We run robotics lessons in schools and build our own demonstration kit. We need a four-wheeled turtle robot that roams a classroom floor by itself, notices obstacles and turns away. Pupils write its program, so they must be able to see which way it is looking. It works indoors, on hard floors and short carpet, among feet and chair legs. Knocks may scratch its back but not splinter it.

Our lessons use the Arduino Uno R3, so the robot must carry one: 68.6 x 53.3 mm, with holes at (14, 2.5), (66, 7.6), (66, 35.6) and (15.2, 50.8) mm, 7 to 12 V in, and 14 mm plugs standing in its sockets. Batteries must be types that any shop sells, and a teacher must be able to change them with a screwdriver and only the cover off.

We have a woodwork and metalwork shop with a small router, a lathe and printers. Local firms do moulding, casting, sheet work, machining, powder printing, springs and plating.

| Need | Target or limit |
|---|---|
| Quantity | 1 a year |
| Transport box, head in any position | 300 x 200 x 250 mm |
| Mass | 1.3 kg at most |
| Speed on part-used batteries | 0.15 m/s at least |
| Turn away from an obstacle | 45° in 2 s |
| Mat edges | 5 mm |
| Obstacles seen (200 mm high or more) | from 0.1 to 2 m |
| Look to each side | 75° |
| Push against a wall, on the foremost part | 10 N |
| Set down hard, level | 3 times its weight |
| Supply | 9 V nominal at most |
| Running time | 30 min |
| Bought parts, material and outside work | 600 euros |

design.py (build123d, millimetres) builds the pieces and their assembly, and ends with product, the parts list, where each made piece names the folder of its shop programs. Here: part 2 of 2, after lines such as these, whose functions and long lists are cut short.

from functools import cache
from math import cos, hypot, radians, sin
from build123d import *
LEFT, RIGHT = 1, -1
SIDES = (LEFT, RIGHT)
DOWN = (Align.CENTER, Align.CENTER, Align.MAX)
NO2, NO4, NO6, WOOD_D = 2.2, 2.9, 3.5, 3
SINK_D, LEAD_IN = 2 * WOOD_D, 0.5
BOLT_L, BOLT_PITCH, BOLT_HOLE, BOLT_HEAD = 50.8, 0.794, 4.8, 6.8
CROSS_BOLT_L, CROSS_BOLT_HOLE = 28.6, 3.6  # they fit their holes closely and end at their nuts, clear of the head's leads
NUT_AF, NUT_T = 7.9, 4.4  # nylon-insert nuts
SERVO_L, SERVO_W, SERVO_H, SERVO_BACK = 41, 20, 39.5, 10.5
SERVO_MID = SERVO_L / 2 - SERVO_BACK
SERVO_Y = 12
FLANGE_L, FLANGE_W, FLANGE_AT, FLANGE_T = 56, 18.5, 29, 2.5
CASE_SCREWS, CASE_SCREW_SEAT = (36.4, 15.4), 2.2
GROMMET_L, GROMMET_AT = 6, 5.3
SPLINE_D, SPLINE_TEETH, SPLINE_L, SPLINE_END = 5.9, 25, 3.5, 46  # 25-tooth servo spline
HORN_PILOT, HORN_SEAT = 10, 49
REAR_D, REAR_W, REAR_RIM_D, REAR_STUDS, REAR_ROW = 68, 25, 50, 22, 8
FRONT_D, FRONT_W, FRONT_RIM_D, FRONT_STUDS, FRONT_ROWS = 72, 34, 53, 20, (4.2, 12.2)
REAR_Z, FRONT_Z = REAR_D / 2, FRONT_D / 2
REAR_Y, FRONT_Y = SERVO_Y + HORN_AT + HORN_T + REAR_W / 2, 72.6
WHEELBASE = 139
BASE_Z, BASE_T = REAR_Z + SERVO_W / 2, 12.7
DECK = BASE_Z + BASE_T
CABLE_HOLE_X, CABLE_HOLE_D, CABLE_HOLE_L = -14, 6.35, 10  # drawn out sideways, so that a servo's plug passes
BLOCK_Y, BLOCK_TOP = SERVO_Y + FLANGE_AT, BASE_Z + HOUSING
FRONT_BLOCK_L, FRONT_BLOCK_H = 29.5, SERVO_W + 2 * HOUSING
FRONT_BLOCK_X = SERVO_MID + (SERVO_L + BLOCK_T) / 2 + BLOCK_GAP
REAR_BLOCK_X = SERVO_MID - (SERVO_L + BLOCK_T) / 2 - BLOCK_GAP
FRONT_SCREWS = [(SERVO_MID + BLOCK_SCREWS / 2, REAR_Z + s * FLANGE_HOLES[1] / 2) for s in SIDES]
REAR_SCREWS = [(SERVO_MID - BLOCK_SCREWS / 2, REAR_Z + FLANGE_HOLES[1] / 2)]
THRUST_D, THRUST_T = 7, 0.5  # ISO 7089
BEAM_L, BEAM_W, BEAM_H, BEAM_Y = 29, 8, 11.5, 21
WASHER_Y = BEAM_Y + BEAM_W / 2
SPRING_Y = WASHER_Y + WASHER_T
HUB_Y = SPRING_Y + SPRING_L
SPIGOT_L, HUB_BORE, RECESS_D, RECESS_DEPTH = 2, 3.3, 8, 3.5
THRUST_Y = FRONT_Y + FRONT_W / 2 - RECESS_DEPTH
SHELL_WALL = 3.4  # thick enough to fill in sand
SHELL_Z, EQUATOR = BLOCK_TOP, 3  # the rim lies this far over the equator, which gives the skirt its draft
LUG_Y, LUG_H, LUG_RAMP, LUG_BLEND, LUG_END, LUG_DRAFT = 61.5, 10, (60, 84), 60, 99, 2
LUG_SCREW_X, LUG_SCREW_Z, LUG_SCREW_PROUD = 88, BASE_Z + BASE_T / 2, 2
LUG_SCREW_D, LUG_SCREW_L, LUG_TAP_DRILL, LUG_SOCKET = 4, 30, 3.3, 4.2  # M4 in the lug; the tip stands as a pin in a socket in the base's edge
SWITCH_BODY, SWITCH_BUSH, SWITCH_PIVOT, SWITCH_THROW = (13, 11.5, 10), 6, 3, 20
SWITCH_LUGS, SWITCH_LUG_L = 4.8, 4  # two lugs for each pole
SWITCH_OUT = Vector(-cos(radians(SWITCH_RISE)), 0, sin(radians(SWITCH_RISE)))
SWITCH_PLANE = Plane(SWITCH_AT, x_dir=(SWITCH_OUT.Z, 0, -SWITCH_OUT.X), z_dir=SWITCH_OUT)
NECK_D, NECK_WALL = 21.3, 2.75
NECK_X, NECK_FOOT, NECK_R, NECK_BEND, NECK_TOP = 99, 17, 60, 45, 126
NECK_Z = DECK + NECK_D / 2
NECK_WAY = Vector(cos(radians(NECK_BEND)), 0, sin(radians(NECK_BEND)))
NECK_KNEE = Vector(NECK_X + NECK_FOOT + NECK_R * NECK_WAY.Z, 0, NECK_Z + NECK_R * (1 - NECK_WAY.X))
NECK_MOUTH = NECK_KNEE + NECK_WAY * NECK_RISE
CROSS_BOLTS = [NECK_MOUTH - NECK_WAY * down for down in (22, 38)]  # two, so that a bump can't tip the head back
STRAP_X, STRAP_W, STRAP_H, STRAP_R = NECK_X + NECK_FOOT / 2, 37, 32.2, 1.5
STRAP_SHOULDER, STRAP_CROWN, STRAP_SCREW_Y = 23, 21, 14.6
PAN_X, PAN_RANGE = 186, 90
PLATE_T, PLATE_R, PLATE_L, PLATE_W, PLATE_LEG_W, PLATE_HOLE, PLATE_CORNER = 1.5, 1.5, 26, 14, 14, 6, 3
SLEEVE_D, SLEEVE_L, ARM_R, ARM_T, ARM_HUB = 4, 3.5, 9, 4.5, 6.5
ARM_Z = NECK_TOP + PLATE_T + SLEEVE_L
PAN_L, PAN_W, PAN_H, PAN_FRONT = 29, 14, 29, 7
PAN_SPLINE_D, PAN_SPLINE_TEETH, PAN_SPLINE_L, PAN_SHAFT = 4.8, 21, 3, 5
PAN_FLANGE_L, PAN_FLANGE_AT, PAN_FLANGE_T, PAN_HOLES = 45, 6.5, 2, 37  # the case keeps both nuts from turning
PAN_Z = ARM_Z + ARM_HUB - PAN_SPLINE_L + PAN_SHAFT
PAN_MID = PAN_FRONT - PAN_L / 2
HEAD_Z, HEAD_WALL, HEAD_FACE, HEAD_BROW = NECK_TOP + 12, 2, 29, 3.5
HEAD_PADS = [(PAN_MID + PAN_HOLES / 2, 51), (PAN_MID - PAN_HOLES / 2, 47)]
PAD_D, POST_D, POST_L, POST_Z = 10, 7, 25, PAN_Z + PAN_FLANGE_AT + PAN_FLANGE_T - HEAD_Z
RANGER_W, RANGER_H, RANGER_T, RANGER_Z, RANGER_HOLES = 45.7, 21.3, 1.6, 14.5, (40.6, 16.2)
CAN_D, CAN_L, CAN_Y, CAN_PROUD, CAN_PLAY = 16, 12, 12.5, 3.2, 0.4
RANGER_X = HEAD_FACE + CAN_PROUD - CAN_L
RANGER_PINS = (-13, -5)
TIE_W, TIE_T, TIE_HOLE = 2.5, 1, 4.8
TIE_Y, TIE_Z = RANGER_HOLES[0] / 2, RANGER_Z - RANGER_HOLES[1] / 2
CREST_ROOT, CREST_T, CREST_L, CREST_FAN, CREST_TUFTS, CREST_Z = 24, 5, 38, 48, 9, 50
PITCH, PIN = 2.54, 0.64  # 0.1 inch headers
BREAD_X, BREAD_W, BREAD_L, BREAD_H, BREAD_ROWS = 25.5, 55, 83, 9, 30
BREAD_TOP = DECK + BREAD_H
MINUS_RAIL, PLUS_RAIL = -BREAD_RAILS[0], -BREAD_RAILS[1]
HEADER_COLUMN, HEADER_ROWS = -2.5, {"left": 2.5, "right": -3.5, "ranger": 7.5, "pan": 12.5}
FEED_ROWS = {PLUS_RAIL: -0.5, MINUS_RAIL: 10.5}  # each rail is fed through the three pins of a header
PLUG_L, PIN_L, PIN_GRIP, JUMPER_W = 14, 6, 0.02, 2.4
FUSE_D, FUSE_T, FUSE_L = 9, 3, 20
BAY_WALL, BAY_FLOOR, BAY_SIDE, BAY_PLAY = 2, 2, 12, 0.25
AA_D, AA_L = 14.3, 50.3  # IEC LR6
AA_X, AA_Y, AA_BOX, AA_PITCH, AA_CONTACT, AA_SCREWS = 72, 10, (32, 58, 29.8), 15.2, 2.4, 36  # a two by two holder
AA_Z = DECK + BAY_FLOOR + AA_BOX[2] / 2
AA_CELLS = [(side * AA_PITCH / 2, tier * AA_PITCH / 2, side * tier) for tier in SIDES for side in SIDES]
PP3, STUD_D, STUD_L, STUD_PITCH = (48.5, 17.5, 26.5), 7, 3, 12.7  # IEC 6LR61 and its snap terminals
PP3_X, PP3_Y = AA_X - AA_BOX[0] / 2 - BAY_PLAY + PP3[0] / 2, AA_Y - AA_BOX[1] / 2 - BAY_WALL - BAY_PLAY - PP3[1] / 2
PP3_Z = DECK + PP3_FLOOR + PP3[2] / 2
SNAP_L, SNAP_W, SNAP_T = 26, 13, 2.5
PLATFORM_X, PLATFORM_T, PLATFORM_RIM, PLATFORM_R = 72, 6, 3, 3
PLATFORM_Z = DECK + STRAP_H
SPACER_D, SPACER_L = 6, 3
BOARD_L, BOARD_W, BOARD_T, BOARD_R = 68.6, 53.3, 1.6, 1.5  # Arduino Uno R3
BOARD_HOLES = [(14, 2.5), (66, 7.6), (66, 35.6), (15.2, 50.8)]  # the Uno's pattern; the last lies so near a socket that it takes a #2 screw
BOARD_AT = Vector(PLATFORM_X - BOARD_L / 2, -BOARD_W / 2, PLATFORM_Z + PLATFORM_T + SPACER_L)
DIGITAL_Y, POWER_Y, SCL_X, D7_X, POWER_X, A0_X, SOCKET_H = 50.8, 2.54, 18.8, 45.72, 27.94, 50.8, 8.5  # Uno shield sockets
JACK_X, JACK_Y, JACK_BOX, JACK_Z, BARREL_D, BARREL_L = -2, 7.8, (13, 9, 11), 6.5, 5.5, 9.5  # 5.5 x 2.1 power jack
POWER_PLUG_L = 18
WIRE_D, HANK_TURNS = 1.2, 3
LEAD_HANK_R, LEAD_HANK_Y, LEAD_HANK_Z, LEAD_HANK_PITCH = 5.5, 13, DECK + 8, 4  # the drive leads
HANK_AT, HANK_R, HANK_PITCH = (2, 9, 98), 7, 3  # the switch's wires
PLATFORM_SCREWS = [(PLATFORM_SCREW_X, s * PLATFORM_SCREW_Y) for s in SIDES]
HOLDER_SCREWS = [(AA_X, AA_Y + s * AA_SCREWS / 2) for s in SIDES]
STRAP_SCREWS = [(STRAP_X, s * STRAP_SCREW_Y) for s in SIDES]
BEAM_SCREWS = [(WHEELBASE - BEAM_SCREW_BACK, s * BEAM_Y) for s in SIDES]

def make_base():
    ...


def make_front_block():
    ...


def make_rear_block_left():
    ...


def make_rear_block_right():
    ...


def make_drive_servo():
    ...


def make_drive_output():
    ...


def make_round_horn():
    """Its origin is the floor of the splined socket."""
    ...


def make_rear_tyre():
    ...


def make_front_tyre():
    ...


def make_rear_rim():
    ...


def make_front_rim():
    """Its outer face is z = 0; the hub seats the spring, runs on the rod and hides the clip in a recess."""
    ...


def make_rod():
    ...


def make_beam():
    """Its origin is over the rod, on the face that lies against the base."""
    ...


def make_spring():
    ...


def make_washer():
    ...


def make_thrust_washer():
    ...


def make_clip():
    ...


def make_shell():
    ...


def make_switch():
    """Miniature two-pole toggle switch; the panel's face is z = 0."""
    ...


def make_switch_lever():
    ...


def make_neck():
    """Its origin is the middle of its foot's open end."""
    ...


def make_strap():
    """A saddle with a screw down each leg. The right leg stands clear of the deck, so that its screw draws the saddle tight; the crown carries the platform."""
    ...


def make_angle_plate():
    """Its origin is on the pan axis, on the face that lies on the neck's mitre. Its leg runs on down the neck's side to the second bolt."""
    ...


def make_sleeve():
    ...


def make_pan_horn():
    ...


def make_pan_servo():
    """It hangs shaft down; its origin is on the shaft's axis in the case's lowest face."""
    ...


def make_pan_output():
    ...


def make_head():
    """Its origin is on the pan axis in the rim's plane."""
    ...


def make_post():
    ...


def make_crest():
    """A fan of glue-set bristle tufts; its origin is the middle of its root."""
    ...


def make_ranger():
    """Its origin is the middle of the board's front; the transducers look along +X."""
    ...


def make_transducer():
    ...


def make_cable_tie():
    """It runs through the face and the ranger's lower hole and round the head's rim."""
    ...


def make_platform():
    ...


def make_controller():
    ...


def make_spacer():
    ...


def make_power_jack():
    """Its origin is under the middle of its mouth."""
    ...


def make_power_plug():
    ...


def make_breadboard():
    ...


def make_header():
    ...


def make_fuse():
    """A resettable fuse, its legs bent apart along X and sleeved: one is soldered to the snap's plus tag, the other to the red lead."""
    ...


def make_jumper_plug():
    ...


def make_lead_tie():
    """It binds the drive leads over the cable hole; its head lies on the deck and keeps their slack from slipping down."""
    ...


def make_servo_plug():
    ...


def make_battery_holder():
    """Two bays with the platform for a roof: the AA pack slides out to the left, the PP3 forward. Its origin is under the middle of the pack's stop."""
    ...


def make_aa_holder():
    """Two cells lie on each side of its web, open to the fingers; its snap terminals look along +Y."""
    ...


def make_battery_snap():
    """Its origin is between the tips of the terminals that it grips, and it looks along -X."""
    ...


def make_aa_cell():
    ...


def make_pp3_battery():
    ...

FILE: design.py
# ---------------------------------------------------------------- fasteners


def pan_screw(d, length, head, height, pointed=True):
    """A pan-head screw with a cross recess."""
    tip = [(d / 2, 0.8 * d - length), (0.1 * d, -length)] if pointed else [(d / 2, 0.12 * d - length), (0.38 * d, -length)]
    with BuildPart() as screw:
        with BuildSketch(Plane.XZ):
            with BuildLine():
                side = Polyline((0.3 * head, height), (0, height), (0, -length), *tip[::-1], (d / 2, 0), (head / 2, 0), (head / 2, 0.45 * height))
                RadiusArc(side @ 1, side @ 0, -0.45 * head)
            make_face()
        revolve(axis=Axis.Z)
        for plane in (Plane.XZ, Plane.YZ):
            with BuildSketch(plane):
                Polygon((-0.28 * head, height), (-0.08 * head, 0.3 * height), (0.08 * head, 0.3 * height), (0.28 * head, height), align=None)
            extrude(amount=0.06 * head, both=True, mode=Mode.SUBTRACT)
    return screw.part


def make_tapping_screw(d, length):
    return pan_screw(d, length, 1.9 * d, 0.83 * d)


def make_machine_screw(d, length, head):
    return pan_screw(d, length, head, 0.8 * d, pointed=False)


def make_wood_screw(length):
    with BuildPart() as screw:
        with BuildSketch(Plane.XZ):
            Polygon((0, 0), (0, -length), (0.1, -length), (WOOD_D / 2, 1.2 * WOOD_D - length), (WOOD_D / 2, -WOOD_D / 2), (SINK_D / 2, 0), align=None)
        revolve(axis=Axis.Z)
        for turn in (0, 90):
            Box(3, 0.7, 1.2, rotation=(0, 0, turn), align=DOWN, mode=Mode.SUBTRACT)
    return screw.part


def make_nut(d, across, thickness):
    with BuildPart() as nut:
        with BuildSketch():
            RegularPolygon(across / 2, 6, major_radius=False, rotation=30)
            Circle(d / 2, mode=Mode.SUBTRACT)
        extrude(amount=thickness)
    return nut.part


def outward(x, y, z, side):
    """A place on the given side whose Z points away from the middle."""
    return Location((x, side * y, z), (-90 * side, 0, 0))


def inward(x, y, z, side):
    return Location((x, side * y, z), (90 * side, 0, 0))


def tie_point(column, row, rise=0):
    """A hole of the breadboard, counted in pitches from its middle."""
    return Vector(BREAD_X + column * PITCH, row * PITCH, BREAD_TOP + rise)


def socket(x, y):
    """The mouth of one of the controller's sockets."""
    return BOARD_AT + (x, y, BOARD_T + SOCKET_H)


def digital(pin):
    return socket(D7_X + (7 - pin) * PITCH if pin < 8 else SCL_X + (17 - pin) * PITCH, DIGITAL_Y)


if __name__ == "__main__":
    head_at = Pos(PAN_X, 0, HEAD_Z)
    switch_at = Pos(0, 0, SHELL_Z) * SWITCH_PLANE.location
    jack_at = BOARD_AT + (JACK_X, JACK_Y, BOARD_T)
    aa_snap = Location((AA_X, AA_Y + AA_BOX[1] / 2 + STUD_L, AA_Z), (0, 0, 90))
    pp3_snap = Pos(PP3_X + PP3[0] / 2, PP3_Y, PP3_Z)
    aa_plus, aa_minus = [(aa_snap * Pos(SNAP_T / 2, SNAP_W / 2, k * WIRE_D)).position for k in SIDES]
    pp3_plus, pp3_minus = [(pp3_snap * Pos(SNAP_T / 2, -SNAP_W / 2, k * WIRE_D)).position for k in SIDES]
    fuse_at = aa_plus - (FUSE_L / 2, 0, 0)
    jumpers = [*[(colour, tie_point(column, HEADER_ROWS[name] - 1), digital(pin))
                 for colour, name, column, pin in (("white", "right", -1.5, 11), ("white", "left", -1.5, 10), ("green", "ranger", -3.5, 7), ("yellow", "pan", -3.5, 6))],
               ("red", tie_point(-4.5, HEADER_ROWS["ranger"]), socket(POWER_X + 4 * PITCH, POWER_Y)),
               ("black", tie_point(MINUS_RAIL, -12.5), socket(POWER_X + 5 * PITCH, POWER_Y))]
    flange_face = BLOCK_Y + FLANGE_T
    case_screws = [(SERVO_MID + a * CASE_SCREWS[0] / 2, REAR_Z + b * CASE_SCREWS[1] / 2) for a in SIDES for b in SIDES]
    servo, output, horn, rear_rim, rear_tyre = make_drive_servo(), make_drive_output(), make_round_horn(), make_rear_rim(), make_rear_tyre()
    front_block, post = make_front_block(), make_post()
    beam, washer, spring, front_rim, front_tyre = make_beam(), make_washer(), make_spring(), make_front_rim(), make_front_tyre()
    thrust_washer, clip = make_thrust_washer(), make_clip()
    sleeve, spacer, transducer, tie, header, plug, cell = make_sleeve(), make_spacer(), make_transducer(), make_cable_tie(), make_header(), make_servo_plug(), make_aa_cell()
    case_screw, horn_screw, bolt, nut = make_machine_screw(2, 30, 4), make_machine_screw(3, 10, 5.6), make_machine_screw(NO6, BOLT_L, BOLT_HEAD), make_nut(NO6, NUT_AF, NUT_T)
    servo_screw, beam_screw, strap_screw = make_tapping_screw(NO4, 13), make_tapping_screw(NO6, 19), make_tapping_screw(NO6, 32)
    lug_screw, cross_bolt = make_machine_screw(LUG_SCREW_D, LUG_SCREW_L, 8), make_machine_screw(NO6, CROSS_BOLT_L, BOLT_HEAD)
    arm_screw, board_screw, holder_screw, platform_screw = make_tapping_screw(NO2, 9.5), make_tapping_screw(NO4, 13), make_wood_screw(10), make_wood_screw(16)
    snap, jumper_plug = make_battery_snap(), make_jumper_plug()
    assembly = Compound(children=[
        Pos(0, 0, BASE_Z) * make_base(),  # Base-1
        Pos(FRONT_BLOCK_X, BLOCK_Y, BLOCK_TOP) * front_block,  # Front block-1
        Location((FRONT_BLOCK_X, -BLOCK_Y, BLOCK_TOP - FRONT_BLOCK_H), (180, 0, 0)) * front_block,  # Front block-2
        Pos(REAR_BLOCK_X, BLOCK_Y, BLOCK_TOP) * make_rear_block_left(),  # Rear block left-1
        Pos(REAR_BLOCK_X, -BLOCK_Y, BLOCK_TOP) * make_rear_block_right(),  # Rear block right-1
        *[outward(0, SERVO_Y, REAR_Z, s) * servo for s in SIDES],  # Drive servo
        *[inward(x, SERVO_Y + CASE_SCREW_SEAT, z, s) * case_screw for s in SIDES for x, z in case_screws],  # Case screw
        *[outward(x, flange_face, z, s) * servo_screw for s in SIDES for x, z in FRONT_SCREWS + REAR_SCREWS],  # Servo screw
        *[outward(0, SERVO_Y + SPLINE_END, REAR_Z, s) * output for s in SIDES],  # Drive output
        *[outward(0, SERVO_Y + SPLINE_END, REAR_Z, s) * horn for s in SIDES],  # Round horn
        *[outward(0, SERVO_Y + HORN_SEAT, REAR_Z, s) * horn_screw for s in SIDES],  # Horn screw
        *[outward(0, REAR_Y - REAR_W / 2, REAR_Z, s) * rear_rim for s in SIDES],  # Rear rim
        *[outward(0, s * REAR_Y, REAR_Z, LEFT) * Rot(0, 0, 90) * rear_tyre for s in SIDES],  # Rear tyre
        *[Pos(WHEELBASE, s * BEAM_Y, BASE_Z) * beam for s in SIDES],  # Beam
        *[Location((x, y, BASE_Z - BEAM_H), (180, 0, 0)) * beam_screw for x, y in BEAM_SCREWS],  # Beam screw
        outward(WHEELBASE, 0, FRONT_Z, LEFT) * make_rod(),  # Rod-1
        *[outward(WHEELBASE, WASHER_Y, FRONT_Z, s) * washer for s in SIDES],  # Washer
        *[outward(WHEELBASE, SPRING_Y, FRONT_Z, s) * spring for s in SIDES],  # Spring
        *[inward(WHEELBASE, FRONT_Y + FRONT_W / 2, FRONT_Z, s) * front_rim for s in SIDES],  # Front rim
        *[outward(WHEELBASE, FRONT_Y, FRONT_Z, s) * front_tyre for s in SIDES],  # Front tyre
        *[outward(WHEELBASE, THRUST_Y, FRONT_Z, s) * thrust_washer for s in SIDES],  # Thrust washer
        *[outward(WHEELBASE, THRUST_Y + THRUST_T, FRONT_Z, s) * clip for s in SIDES],  # Clip
        Pos(0, 0, SHELL_Z) * make_shell(),  # Shell-1
        *[outward(LUG_SCREW_X, LUG_Y + LUG_SCREW_PROUD, LUG_SCREW_Z, s) * lug_screw for s in SIDES],  # Lug screw
        switch_at * make_switch(),  # Switch-1
        switch_at * Location((0, 0, SWITCH_PIVOT), (0, -SWITCH_THROW / 2, 0)) * make_switch_lever(),  # Switch lever-1
        switch_at * make_nut(SWITCH_BUSH, 8, 1.6),  # Switch nut-1
        Pos(NECK_X, 0, NECK_Z) * make_neck(),  # Neck-1
        Pos(STRAP_X, 0, DECK) * make_strap(),  # Strap-1
        *[Pos(x, y, DECK + STRAP_SHOULDER) * strap_screw for x, y in STRAP_SCREWS],  # Strap screw
        Pos(PAN_X, 0, NECK_TOP) * make_angle_plate(),  # Angle plate-1
        *[outward(at.X, NECK_D / 2, at.Z, LEFT) * cross_bolt for at in CROSS_BOLTS],  # Cross bolt
        *[outward(at.X, NECK_D / 2 + PLATE_T, at.Z, RIGHT) * nut for at in CROSS_BOLTS],  # Nut
        *[Pos(PAN_X + s * ARM_R, 0, NECK_TOP + PLATE_T) * sleeve for s in SIDES],  # Sleeve
        *[Location((PAN_X + s * ARM_R, 0, NECK_TOP), (180, 0, 0)) * arm_screw for s in SIDES],  # Arm screw
        Pos(PAN_X, 0, ARM_Z) * make_pan_horn(),  # Pan horn-1
        Location((PAN_X, 0, ARM_Z), (180, 0, 0)) * make_machine_screw(2, 8, 4),  # Pan screw-1
        Location((PAN_X, 0, PAN_Z - PAN_SHAFT), (180, 0, 0)) * make_pan_output(),  # Pan output-1
        Pos(PAN_X, 0, PAN_Z) * make_pan_servo(),  # Pan servo-1
        head_at * make_head(),  # Head-1
        *[head_at * Pos(x, 0, z) * bolt for x, z in HEAD_PADS],  # Bolt
        *[head_at * Pos(x, 0, POST_Z) * post for x, _ in HEAD_PADS],  # Post
        *[Pos(PAN_X + x, 0, PAN_Z + PAN_FLANGE_AT - NUT_T) * nut for x, _ in HEAD_PADS],  # Nut
        head_at * Pos(PAN_MID, 0, CREST_Z) * make_crest(),  # Crest-1
        head_at * Pos(RANGER_X, 0, RANGER_Z) * make_ranger(),  # Ranger-1
        *[head_at * Location((RANGER_X, s * CAN_Y, RANGER_Z), (0, 90, 0)) * transducer for s in SIDES],  # Transducer
        *[head_at * Pos(0, s * TIE_Y, 0) * tie for s in SIDES],  # Cable tie
        Pos(BREAD_X, 0, DECK) * make_breadboard(),  # Breadboard-1
        *[Pos(tie_point(HEADER_COLUMN, row)) * header for row in HEADER_ROWS.values()],  # Header
        *[Pos(tie_point(rail, row)) * header for rail, row in FEED_ROWS.items()],  # Header
        *[Pos(end) * jumper_plug for _, *ends in jumpers for end in ends],  # Jumper plug
        Pos(fuse_at) * make_fuse(),  # Fuse-1
        Pos(CABLE_HOLE_X, 0, DECK) * make_lead_tie(),  # Lead tie-1
        *[Pos(tie_point(HEADER_COLUMN, row, PITCH)) * plug for row in HEADER_ROWS.values()],  # Servo plug
        head_at * Location((RANGER_X - RANGER_T - PITCH, RANGER_PINS[0], RANGER_Z + RANGER_PINS[1]), (0, -90, 0)) * plug,  # Servo plug-5
        Pos(AA_X, AA_Y - AA_BOX[1] / 2, DECK) * make_battery_holder(),  # Battery holder-1
        *[Pos(x, y, DECK + BAY_FLOOR) * holder_screw for x, y in HOLDER_SCREWS],  # Holder screw
        Pos(AA_X, AA_Y, AA_Z) * make_aa_holder(),  # AA holder-1
        *[Pos(AA_X + x, AA_Y, AA_Z + z) * outward(0, -AA_L / 2, 0, way) * cell for x, z, way in AA_CELLS],  # AA cell
        Pos(PP3_X, PP3_Y, PP3_Z) * make_pp3_battery(),  # Battery-1
        *[place * snap for place in (aa_snap, pp3_snap)],  # Battery snap
        Pos(PLATFORM_X, 0, PLATFORM_Z) * make_platform(),  # Platform-1
        *[Pos(PLATFORM_X + x, y, PLATFORM_Z + PLATFORM_T) * platform_screw for x, y in PLATFORM_SCREWS],  # Platform screw
        *[Pos(BOARD_AT + (x, y, -SPACER_L)) * spacer for x, y in BOARD_HOLES],  # Spacer
        Pos(BOARD_AT) * make_controller(),  # Controller-1
        *[Pos(BOARD_AT + (x, y, BOARD_T)) * board_screw for x, y in BOARD_HOLES[:3]],  # Board screw
        Pos(BOARD_AT + (*BOARD_HOLES[3], BOARD_T)) * make_tapping_screw(NO2, 13),  # Small board screw-1
        Pos(jack_at) * make_power_jack(),  # Power jack-1
        Location(jack_at + (0, 0, JACK_Z), (0, 90, 0)) * make_power_plug(),  # Power plug-1
    ])

    def copies(name, *numbers):
        return [f"{name}-{n}" for n in numbers]

    def thread(male, d, pitch, start, end):
        return {"male": male, "d": d, "pitch": pitch, "from": list(start), "to": list(end)}

    def put(names, way, travel):
        return {"put": names if isinstance(names, list) else [names], "from": list(way), "travel": travel}

    ABOVE, BELOW = (0, 0, 1), (0, 0, -1)
    BLOCKS = ["Front block-1", "Front block-2", "Rear block left-1", "Rear block right-1"]
    DRIVE_SERVO = "continuous-rotation servo, standard size, 4.8 to 6 V, 0.47 N m, 70 rpm, 0.9 A stalled"
    PAN_SERVO = "medium servo, 180 degrees, 4.8 to 6 V, 0.3 N m, 0.2 s per 60 degrees, 0.6 A stalled"
    RANGER = "ultrasonic ranger module, three pins, 5 V 30 mA, 2 cm to 3 m"
    SWITCH = "miniature toggle switch, two poles, on-off, 28 V 5 A"
    CONTROLLER = "Arduino Uno R3 controller board, 7 to 12 V in, 5 V out, 50 mA"

    def rear_drive(n, side):
        out = (0, side, 0)
        return [
            put([f"Drive servo-{n}", f"Drive output-{n}", *copies("Case screw", *range(4 * n - 3, 4 * n + 1))], BELOW, 30),
            put(copies("Servo screw", *range(3 * n - 2, 3 * n + 1)), out, 20),
            {"group": f"rear wheel {n}", "steps": [{"put": [f"Rear rim-{n}"]}, put(f"Rear tyre-{n}", out, 30), put(f"Round horn-{n}", (0, -side, 0), 10)]},
        ]

    def front_side(n, side):
        out = (0, side, 0)
        return [
            put(f"Beam-{n}", out, 70), put(f"Washer-{n}", out, 60), put(f"Spring-{n}", out, 60),
            {"group": f"front wheel {n}", "steps": [{"put": [f"Front rim-{n}"]}, put(f"Front tyre-{n}", out, 40)]},
            put(f"@front wheel {n}", out, 40), put(f"Thrust washer-{n}", out, 8),
            {**put(f"Clip-{n}", (-1, 0, 0), 6), "aside": {f"{name}-{n}": [0, -side * (RECESS_DEPTH + 1), 0] for name in ("Front rim", "Front tyre")}},  # the wheel is pushed in against its spring
        ]

    X, Y, Z = Vector(1, 0, 0), Vector(0, 1, 0), Vector(0, 0, 1)

    def wire(colour, *points):
        """An insulated wire through (place, direction) or (place, direction, body)."""
        return {"d": WIRE_D, "finish": f"{colour} plastic", "through": [[p[2] if len(p) > 2 else "chassis", list(Vector(p[0])), list(Vector(p[1]).normalized())] for p in points]}

    def lead(colours, *points):
        """Three wires side by side (signal, plus, minus) through (place, direction, step from wire to wire) and, off the chassis, the body."""
        return [wire(colour, *[(Vector(p[0]) + Vector(p[2]) * k, p[1], *p[3:]) for p in points]) for k, colour in zip((-1, 0, 1), colours)]

    def to_plug(name):
        top = tie_point(HEADER_COLUMN, HEADER_ROWS[name], PITCH + PLUG_L)
        return top, -Z, Y * PITCH

    def hank(centre, first, axis, rise, quarters):
        """Places and directions a quarter turn apart, from the spoke first round the axis, moving on by rise in each turn."""
        spokes = [first.rotate(Axis((0, 0, 0), axis), 90 * q) for q in range(quarters + 1)]
        return [(Vector(centre) + spoke + rise * q / 4, axis.cross(spoke) + rise / 6) for q, spoke in enumerate(spokes)]

    def drive_lead(name, side):
        """From the grommet straight in to the cable hole; its spare length lies in a hank on the deck."""
        flat, upright, plug_top = Y * WIRE_D, Z * side * WIRE_D, to_plug(name)[0]
        grommet = Vector(-SERVO_BACK - GROMMET_L, side * (SERVO_Y + GROMMET_AT), REAR_Z)
        spare = hank((CABLE_HOLE_X + LEAD_HANK_R, side * LEAD_HANK_Y, LEAD_HANK_Z), X * -LEAD_HANK_R, Z * -side, Z * LEAD_HANK_PITCH, 4 * HANK_TURNS + 1)
        return lead(("white", "red", "black"), (grommet, -X, upright), (grommet + (-4.5, -5 * side, 0), Y * -side, upright),
                    ((CABLE_HOLE_X - 3.5, side * 5, REAR_Z + 3), (0.6, -0.6 * side, 0.6), (flat + upright) * 0.7),
                    *[((CABLE_HOLE_X, side * 1.9, z), Z, flat) for z in (BASE_Z, DECK + TIE_W)], ((CABLE_HOLE_X, side * 7.4, LEAD_HANK_Z), Y * side, -upright),
                    *[(place, way, -upright) for place, way in spare],
                    ((4, side * 14.5, 82), (1, -0.6 * side, 0.6), (flat - upright) * 0.9), (plug_top + (-5, side * 0.5, 5), (1, -0.2 * side, 0), Y * PITCH), to_plug(name))

    def down_the_neck(name, side):
        """From the neck's mouth, under the cross bolts and out at its foot, then up beside the platform, clear of the AA pack's way, and back to the breadboard."""
        gap, flank, high, plug_top = NECK_X - 4.5, BOARD_W / 2 + PLATFORM_RIM + 4.5, PLATFORM_Z + 3, to_plug(name)[0]
        below, aside = Vector(NECK_WAY.Z, 0, -NECK_WAY.X) * 4.5, flank + side * 1.9 - plug_top.Y
        track = [(NECK_MOUTH + below + NECK_WAY * 4.5, -NECK_WAY, Y), (NECK_KNEE + below, -NECK_WAY, Y), ((NECK_X + NECK_FOOT + 10, 0, NECK_Z), (-8, 0, -1), (Y - Z) * 0.7),
                 ((STRAP_X, 0, NECK_Z), -X, -Z), ((NECK_X, 0, NECK_Z), -X, -Z), ((gap, 4.5, NECK_Z), Y, -Z), ((gap, flank - 9, NECK_Z), Y, -Z), ((gap, flank, NECK_Z + 9), Z, Y),
                 ((gap, flank, high - 5), Z, Y), ((gap - 5, flank, high), -X, Y), ((BOARD_AT.X - PLATFORM_RIM, flank, high), -X, Y)]
        return [*[(Vector(place) + across * side * 1.9, way, across * WIRE_D) for place, way, across in track], (plug_top + (5, aside / 4, 6), (-10, -aside, -1), Y * PITCH), to_plug(name)]

    def link(colour, column, row, rail):
        """A short jumper from a strip of the breadboard to one of its rails."""
        return wire(colour, (tie_point(column, row), Z), (tie_point((column + rail) / 2, row, abs(rail - column) * PITCH / 2), -X), (tie_point(rail, row), -Z))

    def jumper(colour, start, end, lane, high):
        """From its plug in the breadboard, along its own lane over the controller, and outward into its plug in a socket."""
        start, end, side = start + Z * PLUG_L, end + Z * PLUG_L, 1 if end.Y > 0 else -1
        return wire(colour, (start, Z), ((max(start.X, 13), start.Y, 96), Z), ((BOARD_AT.X + 6, lane, high), (1, 0, 0.15)),
                    ((end.X - 8, lane, high + 1), X), (end + (0, -4 * side, 4), Y * side), (end, -Z))

    def from_switch(side, k, quarters):
        """One of a pole's two wires, 200 long or more, wound side by side with the other: the shell can be laid beside the robot."""
        lug = (switch_at * Pos((k - 0.5) * SWITCH_LUGS, side * SWITCH_LUGS / 2, -SHELL_WALL - SWITCH_BODY[2] - SWITCH_LUG_L)).position
        x, y, z = HANK_AT
        return [(lug, -SWITCH_OUT), *hank((x, side * (y + k * HANK_PITCH / 2), z), X * HANK_R, -Y, Y * side * HANK_PITCH, 4 * HANK_TURNS + quarters)]

    def feed(rail):
        """A lead's end, soldered across the three pins of a rail's header and sleeved."""
        return [(tie_point(rail, FEED_ROWS[rail] + k, PITCH + PIN_L), -Y) for k in (1, -1)]

    in_head = lambda x, y, z: Vector(PAN_X + x, y, HEAD_Z + z)
    plug_tail = jack_at + (-POWER_PLUG_L, 0, JACK_Z)

    def from_pp3(tag):
        return [(tag, -Y), (tag + (-5, -5, 0), -X), ((BREAD_X + BREAD_W / 2, tag.Y - 5, tag.Z), -X)]

    def backward(points):
        return [(place, -Vector(way)) for place, way in points[::-1]]

    # The toggle switch breaks both rails, one with each pole: off, the drives are dead and neither battery drains.
    # Servo rail: four AA cells, 6 V, through a resettable fuse at their snap and the switch's left pole to the breadboard's rails; 0.9 A at work, and 2.4 A for a moment
    # if all three servos start at once. Three contacts share that at each rail, 0.8 A each, and every servo has links of its own, 0.9 A at most
    # Logic rail: PP3 battery, 9 V 90 mA, through the switch's right pole to the controller's jack; its regulator gives 5 V to the chip and the ranger.
    # Each servo has its own driver and hangs on a three-wire lead: left drive on pin 10, right drive on pin 11, pan on pin 6. Only the pan servo reads its angle.
    # The ranger's trigger and echo share pin 7. The grounds meet on the minus rail.
    # The head's two leads hang in loops beside the neck's mouth, which gives them slack for 90 degrees each way.
    cables = [
        *drive_lead("left", LEFT), *drive_lead("right", RIGHT),
        *lead(("yellow", "orange", "brown"),
              ((PAN_X, PAN_W / 2 + 1, PAN_Z + PAN_H - 4), Y, X * WIRE_D, "head"), (in_head(0, 15, 20), -Z, X * WIRE_D, "head"), (in_head(4, 15, 4), (1, 0, -2), (WIRE_D, 0, 0.6), "head"),
              (in_head(20, 19, -5), X, Z * WIRE_D), (in_head(27, 9, -6), (0, -1, -0.2), (-WIRE_D * 0.8, 0, WIRE_D * 0.8)), *down_the_neck("pan", LEFT)),
        *lead(("white", "red", "black"),
              (in_head(RANGER_X - RANGER_T - PITCH - PLUG_L, RANGER_PINS[0], RANGER_Z + RANGER_PINS[1]), -X, Y * PITCH, "head"),
              (in_head(-4, RANGER_PINS[0] - 1, 3.5), -Z, Y * WIRE_D, "head"), (in_head(2, RANGER_PINS[0] - 2, -2.5), X, Y * WIRE_D, "head"),
              (in_head(20, -19, -5), X, Y * WIRE_D), (in_head(27, -9, -6), (0, 1, -0.2), (-WIRE_D * 0.8, 0, WIRE_D * 0.8)), *down_the_neck("ranger", RIGHT)),
        *[link("red", -4.5, HEADER_ROWS[name], PLUS_RAIL) for name in ("left", "right", "pan")],
        *[link("black", -3.5, row + 1, MINUS_RAIL) for row in HEADER_ROWS.values()],
        *[jumper(*ends, lane, high) for ends, lane, high in zip(jumpers, (12, 10, 8, 14, -12, -14), (123, 120.5, 118, 115.5, 125, 118))],
        wire("red", *from_switch(LEFT, 1, 3), ((12, 30, 86), (0.3, 1, -0.6)), (fuse_at - X * (FUSE_L / 2 + 16), X), (fuse_at - X * FUSE_L / 2, X)),
        wire("red", *from_switch(LEFT, 0, 2), ((-2, 21, 86), (0.4, 0, -1)), ((2, 15, 76.5), (0.2, -1, -0.3)), *feed(PLUS_RAIL)),
        wire("black", (aa_minus, -X), (aa_minus + (-16, 0, -1), -X), ((14, 39, 73), (-1, -0.3, 0.1)), *feed(MINUS_RAIL)),
        wire("red", *from_switch(RIGHT, 1, 3), ((13, -26, 87), (1, -0.5, -0.6)), ((33, -41.5, 77), (1, -0.1, -0.1)), *backward(from_pp3(pp3_plus))),
        wire("red", *from_switch(RIGHT, 0, 3), ((12, -20, 99), (0.1, 0.1, 1)), (plug_tail + Y * WIRE_D / 2, X)),
        wire("black", *from_pp3(pp3_minus), ((33, -35, 77), (-1, 0.6, 0.6)), (plug_tail + (-5, -6, -7), (-0.3, 0.5, 1)), (plug_tail - Y * WIRE_D / 2, X)),
    ]

    product = {
        "name": "Turtleduino obstacle-avoiding robot",
        "yearly": 1,
        "pieces": {
            "Base": {"folder": "base", "material": "pine", "finish": "pine"},
            "Front block": {"folder": "front_block", "material": "pine", "finish": "pine"},
            "Rear block left": {"folder": "rear_block_left", "material": "pine", "finish": "pine"},
            "Rear block right": {"folder": "rear_block_right", "material": "pine", "finish": "pine"},
            "Rear rim": {"folder": "rear_rim", "material": "PETG", "finish": "black plastic"},
            "Front rim": {"folder": "front_rim", "material": "PETG", "finish": "#d9c9a0 plastic"},
            "Beam": {"folder": "beam", "material": "acetal (POM)", "finish": "black plastic"},
            "Rod": {"folder": "rod", "material": "steel C45", "finish": "nickel"},
            "Spring": {"folder": "spring", "material": "stainless steel 304", "finish": "stainless steel"},
            "Shell": {"folder": "shell", "material": "aluminium A356", "finish": "aluminium",
                      "threads": [thread(False, LUG_SCREW_D, 0.7, *[(LUG_SCREW_X, s * y, LUG_SCREW_Z - SHELL_Z) for y in (LUG_Y, LUG_Y - 8)]) for s in SIDES]},
            "Neck": {"folder": "neck", "material": "PVC", "finish": "#8b8e90 plastic"},
            "Strap": {"folder": "strap", "material": "PETG", "finish": "#8b8e90 plastic"},
            "Angle plate": {"folder": "angle_plate", "material": "steel DC01", "finish": "zinc steel"},
            "Head": {"folder": "head", "material": "PA12", "finish": "#8b8e90 plastic"},
            "Platform": {"folder": "platform", "material": "plywood", "finish": "plywood"},
            "Battery holder": {"folder": "battery_holder", "material": "PETG", "finish": "black plastic"},
            "Rear tyre": {"bought": "model-car tyre, studded, 68 x 25 for a 50 mm rim", "material": "rubber NR", "finish": "black rubber", "grams": 20},
            "Front tyre": {"bought": "model-car tyre, studded, 72 x 34 for a 53 mm rim", "material": "rubber NR", "finish": "black rubber", "grams": 27},
            "Controller": {"bought": CONTROLLER, "material": "FR4", "finish": "#14609c plastic", "grams": 23.5},
            "Drive servo": {"bought": DRIVE_SERVO, "finish": "black plastic", "material": "ABS", "grams": 40,
                            "threads": [thread(False, 2, 0.4, (x, z - REAR_Z, FLANGE_AT - 2), (x, z - REAR_Z, FLANGE_AT + 5)) for x, z in case_screws]},
            "Drive output": {"bought": DRIVE_SERVO, "finish": "black plastic", "material": "PA6", "grams": 1.2, "threads": [thread(False, 3, 0.5, (0, 0, 0), (0, 0, -8))]},
            "Case screw": {"bought": DRIVE_SERVO, "finish": "zinc steel", "material": "mild steel S235", "grams": 0.7, "threads": [thread(True, 2, 0.4, (0, 0, -22), (0, 0, -30))]},
            "Round horn": {"bought": "round servo horn, 47 mm, 25-tooth spline", "finish": "black plastic", "material": "PA6", "grams": 4},
            "Pan servo": {"bought": PAN_SERVO, "finish": "black plastic", "material": "ABS", "grams": 19},
            "Pan output": {"bought": PAN_SERVO, "finish": "white plastic", "material": "PA6", "grams": 1, "threads": [thread(False, 2, 0.4, (0, 0, 0), (0, 0, -8))]},
            "Pan horn": {"bought": "two-arm servo horn, 21-tooth spline", "finish": "white plastic", "material": "PA6", "grams": 0.6},
            "Sleeve": {"bought": "brass servo sleeve 2.4 x 4 x 3.5", "finish": "brass", "material": "brass C260", "grams": 0.3},
            "Ranger": {"bought": RANGER, "finish": "#1d6b45 plastic", "material": "FR4", "grams": 5},
            "Transducer": {"bought": RANGER, "finish": "aluminium", "inside": "black plastic", "material": "aluminium 6061-T6", "grams": 2},
            "Cable tie": {"bought": "cable tie 2.5 x 100", "finish": "black plastic", "material": "PA6", "grams": 0.2, "flexible": True},
            "Crest": {"bought": "paintbrush bristles, 38 mm", "finish": "#c9a45c plastic", "material": "PA6", "grams": 4},
            "Breadboard": {"bought": "solderless breadboard, half size, self-adhesive, 1 A a contact", "finish": "white plastic", "material": "ABS", "grams": 38},
            "Header": {"bought": "long pin header 1 x 3, 2.54 mm, 3 A", "finish": "black plastic", "material": "brass C260", "grams": 0.3},
            "Fuse": {"bought": "resettable fuse, radial leads, 16 V, 1.6 A hold, 3 A trip", "finish": "#d9a520 plastic", "material": "PP", "grams": 0.5},
            "Servo plug": {"bought": "keyed servo plug 1 x 3, 2.54 mm, 3 A", "finish": "black plastic", "material": "PA6", "grams": 0.4},
            "AA holder": {"bought": "battery holder 4 x AA, two by two, 6 V, with spring contacts and snap terminals", "finish": "black plastic", "material": "PP", "grams": 14},
            "AA cell": {"bought": "CELL AA", "grams": 23},
            "Battery snap": {"bought": "PP3 snap connector with 22 AWG leads, 3 A", "finish": "black plastic", "material": "PP", "grams": 2},
            "Jumper plug": {"bought": "jumper lead's pin plug, 2.54 mm, 1 A", "finish": "black plastic", "material": "PA6", "grams": 0.15},
            "Lead tie": {"bought": "cable tie 2.5 x 100", "finish": "black plastic", "material": "PA6", "grams": 0.2, "flexible": True},
            "Battery": {"bought": "alkaline battery PP3, 9 V 550 mAh", "finish": "#b87333 paint", "material": "mild steel S235", "grams": 46},

            "Power jack": {"bought": CONTROLLER, "finish": "black plastic", "material": "PBT-GF30", "grams": 1.5},
            "Power plug": {"bought": "barrel plug 5.5 x 2.1, centre positive, 24 V 2.5 A", "finish": "black plastic", "material": "PVC", "grams": 3},
            "Switch": {"bought": SWITCH, "finish": "chrome", "material": "brass C360", "grams": 4, "threads": [thread(True, SWITCH_BUSH, 0.75, (0, 0, -SHELL_WALL), (0, 0, 5))]},
            "Switch lever": {"bought": SWITCH, "finish": "chrome", "material": "brass C360", "grams": 0.7},
            "Switch nut": {"bought": "panel nut M6 x 0.75", "finish": "chrome", "material": "brass C360", "grams": 0.4, "threads": [thread(False, SWITCH_BUSH, 0.75, (0, 0, 0), (0, 0, 1.6))]},
            "Washer": {"bought": "large steel washer 3.2 x 13 x 1", "finish": "zinc steel", "material": "mild steel S235", "grams": 1},
            "Spacer": {"bought": "nylon spacer 3.2 x 6 x 3", "finish": "white plastic", "material": "PA6", "grams": 0.1},
            "Post": {"bought": "nylon spacer 3.8 x 7 x 25", "finish": "white plastic", "material": "PA6", "grams": 0.8},
            "Bolt": {"bought": "pan-head machine screw #6-32 x 2 in", "finish": "zinc steel", "material": "mild steel S235", "grams": 3.6, "threads": [thread(True, NO6, BOLT_PITCH, (0, 0, 0), (0, 0, -BOLT_L))]},
            "Cross bolt": {"bought": "pan-head machine screw #6-32 x 1 1/8 in", "finish": "zinc steel", "material": "mild steel S235", "grams": 2.3, "threads": [thread(True, NO6, BOLT_PITCH, (0, 0, 0), (0, 0, -CROSS_BOLT_L))]},
            "Nut": {"bought": "nylon-insert nut #6-32", "finish": "zinc steel", "material": "mild steel S235", "grams": 1.2, "threads": [thread(False, NO6, BOLT_PITCH, (0, 0, 0), (0, 0, NUT_T))]},
            "Thrust washer": {"bought": "ISO7089 M3"},
            "Clip": {"bought": "DIN6799 2.3"},
            "Servo screw": {"bought": "TAPPING 2.9x13", "finish": "blackened steel"},
            "Horn screw": {"bought": "ISO7045 M3x10"},
            "Beam screw": {"bought": "TAPPING 3.5x19"},
            "Lug screw": {"bought": "ISO7045 M4x30"},
            "Strap screw": {"bought": "TAPPING 3.5x32"},
            "Arm screw": {"bought": "TAPPING 2.2x9.5"},
            "Pan screw": {"bought": "ISO7045 M2x8"},
            "Board screw": {"bought": "TAPPING 2.9x13"},
            "Small board screw": {"bought": "TAPPING 2.2x13"},
            "Holder screw": {"bought": "WOOD 3x10"},
            "Platform screw": {"bought": "WOOD 3x16"},
        },
        "bodies": {
            "chassis": ["Base-1"],
            "left wheel": [f"{name}-1" for name in ("Drive output", "Round horn", "Horn screw", "Rear rim", "Rear tyre")],
            "right wheel": [f"{name}-2" for name in ("Drive output", "Round horn", "Horn screw", "Rear rim", "Rear tyre")],
            "front axle": ["Rod-1", *copies("Thrust washer", 1, 2), *copies("Clip", 1, 2)],
            "left front wheel": [f"{name}-1" for name in ("Spring", "Front rim", "Front tyre")],
            "right front wheel": [f"{name}-2" for name in ("Spring", "Front rim", "Front tyre")],
            "head": ["Head-1", "Pan servo-1", "Crest-1", "Ranger-1", "Servo plug-5", *copies("Transducer", 1, 2), *copies("Cable tie", 1, 2), *copies("Bolt", 1, 2), *copies("Post", 1, 2), *copies("Nut", 3, 4)],
            "toggle": ["Switch lever-1"],
        },
        "joins": [
            *[[wood, "Base-1", "glue"] for wood in BLOCKS],
            *[[f"Rear rim-{n}", f"Round horn-{n}", "glue"] for n in (1, 2)],
            *[[f"{end} tyre-{n}", f"{end} rim-{n}", "press"] for end in ("Rear", "Front") for n in (1, 2)],  # the tyres are stretched over their rims
            ["Breadboard-1", "Base-1", "glue"],  # by its self-adhesive back
            ["Crest-1", "Head-1", "glue"],
            *[[tie, held, "tie"] for tie in copies("Cable tie", 1, 2) for held in ("Ranger-1", "Head-1")],
            *[[can, "Ranger-1", "solder"] for can in copies("Transducer", 1, 2)],
            ["Power jack-1", "Controller-1", "solder"],
            ["Fuse-1", "Battery snap-1", "solder"],
            *[[battery, "Battery holder-1", "snap"] for battery in ("AA holder-1", "Battery-1")],
            # Spring contacts grip the rest, and they pull apart by hand
            *[[f"Header-{n}", other, "press"] for n in (1, 2, 3, 4) for other in ("Breadboard-1", f"Servo plug-{n}")],
            ["Servo plug-5", "Ranger-1", "press"],
            *[[header, "Breadboard-1", "press"] for header in copies("Header", 5, 6)],
            *[[f"Jumper plug-{n}", "Breadboard-1" if n % 2 else "Controller-1", "press"] for n in range(1, 13)],
            ["Battery snap-1", "AA holder-1", "press"],
            ["Battery snap-2", "Battery-1", "press"],
            ["Power plug-1", "Power jack-1", "press"],
        ],
        "joints": [
            {"name": "left drive", "type": "hinge", "on": "chassis", "moves": "left wheel", "at": [0, SERVO_Y + SERVO_H, REAR_Z], "axis": [0, 1, 0]},
            {"name": "right drive", "type": "hinge", "on": "chassis", "moves": "right wheel", "at": [0, -SERVO_Y - SERVO_H, REAR_Z], "axis": [0, 1, 0]},
            {"name": "front rod", "type": "hinge", "on": "chassis", "moves": "front axle", "at": [WHEELBASE, 0, FRONT_Z], "axis": [0, 1, 0]},
            {"name": "left front", "type": "hinge", "on": "front axle", "moves": "left front wheel", "at": [WHEELBASE, FRONT_Y, FRONT_Z], "axis": [0, 1, 0]},
            {"name": "right front", "type": "hinge", "on": "front axle", "moves": "right front wheel", "at": [WHEELBASE, -FRONT_Y, FRONT_Z], "axis": [0, 1, 0]},
            {"name": "head pan", "type": "hinge", "on": "chassis", "moves": "head", "at": [PAN_X, 0, PAN_Z], "axis": [0, 0, 1], "range": [-PAN_RANGE, PAN_RANGE]},
            {"name": "power", "type": "hinge", "on": "chassis", "moves": "toggle", "at": list(switch_at.position + SWITCH_OUT * SWITCH_PIVOT), "axis": [0, 1, 0], "range": [0, SWITCH_THROW],
             "holds_by": ["Switch lever-1", "Switch-1"]},
        ],
        "drives": [  # hobby servos have no continuous rating: rated is the stall torque on spent cells, peak that on fresh ones
            {"joint": "left drive", "by": ["Drive servo-1", "Drive output-1"], "rated": 0.32, "peak": 0.47, "speed": 420},
            {"joint": "right drive", "by": ["Drive servo-2", "Drive output-2"], "rated": 0.32, "peak": 0.47, "speed": 420},
            {"joint": "head pan", "by": ["Pan output-1", "Pan servo-1"], "rated": 0.2, "peak": 0.3, "speed": 300},
        ],
        "tools": [{"on": "Ranger-1", "at": [PAN_X + HEAD_FACE + CAN_PROUD, 0, HEAD_Z + RANGER_Z], "payload_kg": 0}],
        "rolls": {"along": [1, 0, 0], "wheels": [["left drive", "Rear tyre-1"], ["right drive", "Rear tyre-2"], ["left front", "Front tyre-1"], ["right front", "Front tyre-2"]]},
        "springs": [{"copy": f"Spring-{n}", "from": ["chassis", [WHEELBASE, side * SPRING_Y, FRONT_Z]], "to": [wheel, [WHEELBASE, side * HUB_Y, FRONT_Z]]}
                    for n, side, wheel in ((1, LEFT, "left front wheel"), (2, RIGHT, "right front wheel"))],
        "cables": cables,
        "order": [
            {"put": ["Base-1"]},
            put(BLOCKS, BELOW, 25),
            *rear_drive(1, LEFT), *rear_drive(2, RIGHT),
            {"group": "front axle", "steps": [{"put": ["Rod-1"]}, *front_side(1, LEFT), *front_side(2, RIGHT)]},
            put("@front axle", BELOW, 45),
            put(copies("Beam screw", 1, 2), BELOW, 25),
            put("Neck-1", ABOVE, 40), put("Strap-1", ABOVE, 40), put(copies("Strap screw", 1, 2), ABOVE, 45),
            {"group": "head", "steps": [
                {"put": ["Head-1"]},
                {"put": ["Ranger-1", *copies("Transducer", 1, 2)], "path": [[-14, 0, 0], [0, 0, -35]]},
                {"put": copies("Cable tie", 1, 2), "in_place": "tied"},
                {"put": ["Servo plug-5"], "path": [[-8, 0, 0], [0, 0, -20]]},
                put(copies("Bolt", 1, 2), ABOVE, 60), put(copies("Post", 1, 2), BELOW, 45), put(["Pan servo-1", "Pan output-1"], BELOW, 45), put(copies("Nut", 3, 4), BELOW, 20),
                put("Crest-1", ABOVE, 15),
                {"group": "pan mount", "steps": [{"put": ["Angle plate-1"]}, put(copies("Sleeve", 1, 2), ABOVE, 10), put("Pan horn-1", ABOVE, 10), put(copies("Arm screw", 1, 2), BELOW, 35)]},
                put("@pan mount", BELOW, 15), put("Pan screw-1", BELOW, 40),
            ]},
            put("@head", ABOVE, 40), put(copies("Cross bolt", 1, 2), (0, 1, 0), 35), put(copies("Nut", 1, 2), (0, -1, 0), 15),
            # The head's leads now go down the neck, plugs first, past the bolts and out onto the bare deck; the drive leads come up through the cable hole
            {"put": ["Lead tie-1"], "in_place": "tied"},
            put(["Battery holder-1", "Breadboard-1"], ABOVE, 35), put(copies("Holder screw", 1, 2), ABOVE, 45),
            put(copies("Header", *range(1, 7)), ABOVE, 35), put(copies("Servo plug", 1, 2, 3, 4), ABOVE, 35),
            put("@rear wheel 1", (0, 1, 0), 15), put("Horn screw-1", (0, 1, 0), 40),
            put("@rear wheel 2", (0, -1, 0), 15), put("Horn screw-2", (0, -1, 0), 40),
            {"group": "platform", "steps": [{"put": ["Platform-1"]}, put(copies("Spacer", 1, 2, 3, 4), ABOVE, 10), put(["Controller-1", "Power jack-1"], ABOVE, 20),
                                            put([*copies("Board screw", 1, 2, 3), "Small board screw-1"], ABOVE, 25)]},
            put("@platform", ABOVE, 40), put(copies("Platform screw", 1, 2), ABOVE, 35),
            *[put(plug, ABOVE, 25) for plug in copies("Jumper plug", *range(1, 13))], put("Power plug-1", (-1, 0, 0), 15),
            # The batteries go in last, and come out again with nothing but the shell off
            {"group": "AA pack", "steps": [{"put": ["AA holder-1"]}, put(copies("AA cell", 1, 2), ABOVE, 20), put(copies("AA cell", 3, 4), BELOW, 20)]},
            put("@AA pack", (0, 1, 0), 65),
            {"group": "fused snap", "steps": [{"put": ["Battery snap-1"]}, put("Fuse-1", (-1, 0, 0), 10)]}, put("@fused snap", (0, 1, 0), 10),
            put("Battery-1", (1, 0, 0), 65), put("Battery snap-2", (1, 0, 0), 10),
            {"group": "shell", "steps": [{"put": ["Shell-1"]}, put(["Switch-1", "Switch lever-1"], -SWITCH_OUT, 25), put("Switch nut-1", SWITCH_OUT, 20)]},
            {"put": ["@shell"], "path": [[0, 0, 12.5], [-25, 0, 0], [-40, 0, 70]]},
            put("Lug screw-1", (0, 1, 0), 40), put("Lug screw-2", (0, -1, 0), 40),
        ],
        "show": [
            {"move": {"power": SWITCH_THROW}, "seconds": 0.3},
            {"move": {"roll": 300}, "seconds": 1.5},
            {"move": {"head pan": -PAN_RANGE}, "seconds": 0.6},
            {"move": {"head pan": PAN_RANGE}, "seconds": 0.9},
            {"move": {"head pan": 0}, "seconds": 0.5},
            {"move": {"roll": 600}, "seconds": 1.5},
        ],
        "spec": {"grams": 1200, "volts": 9},
    }
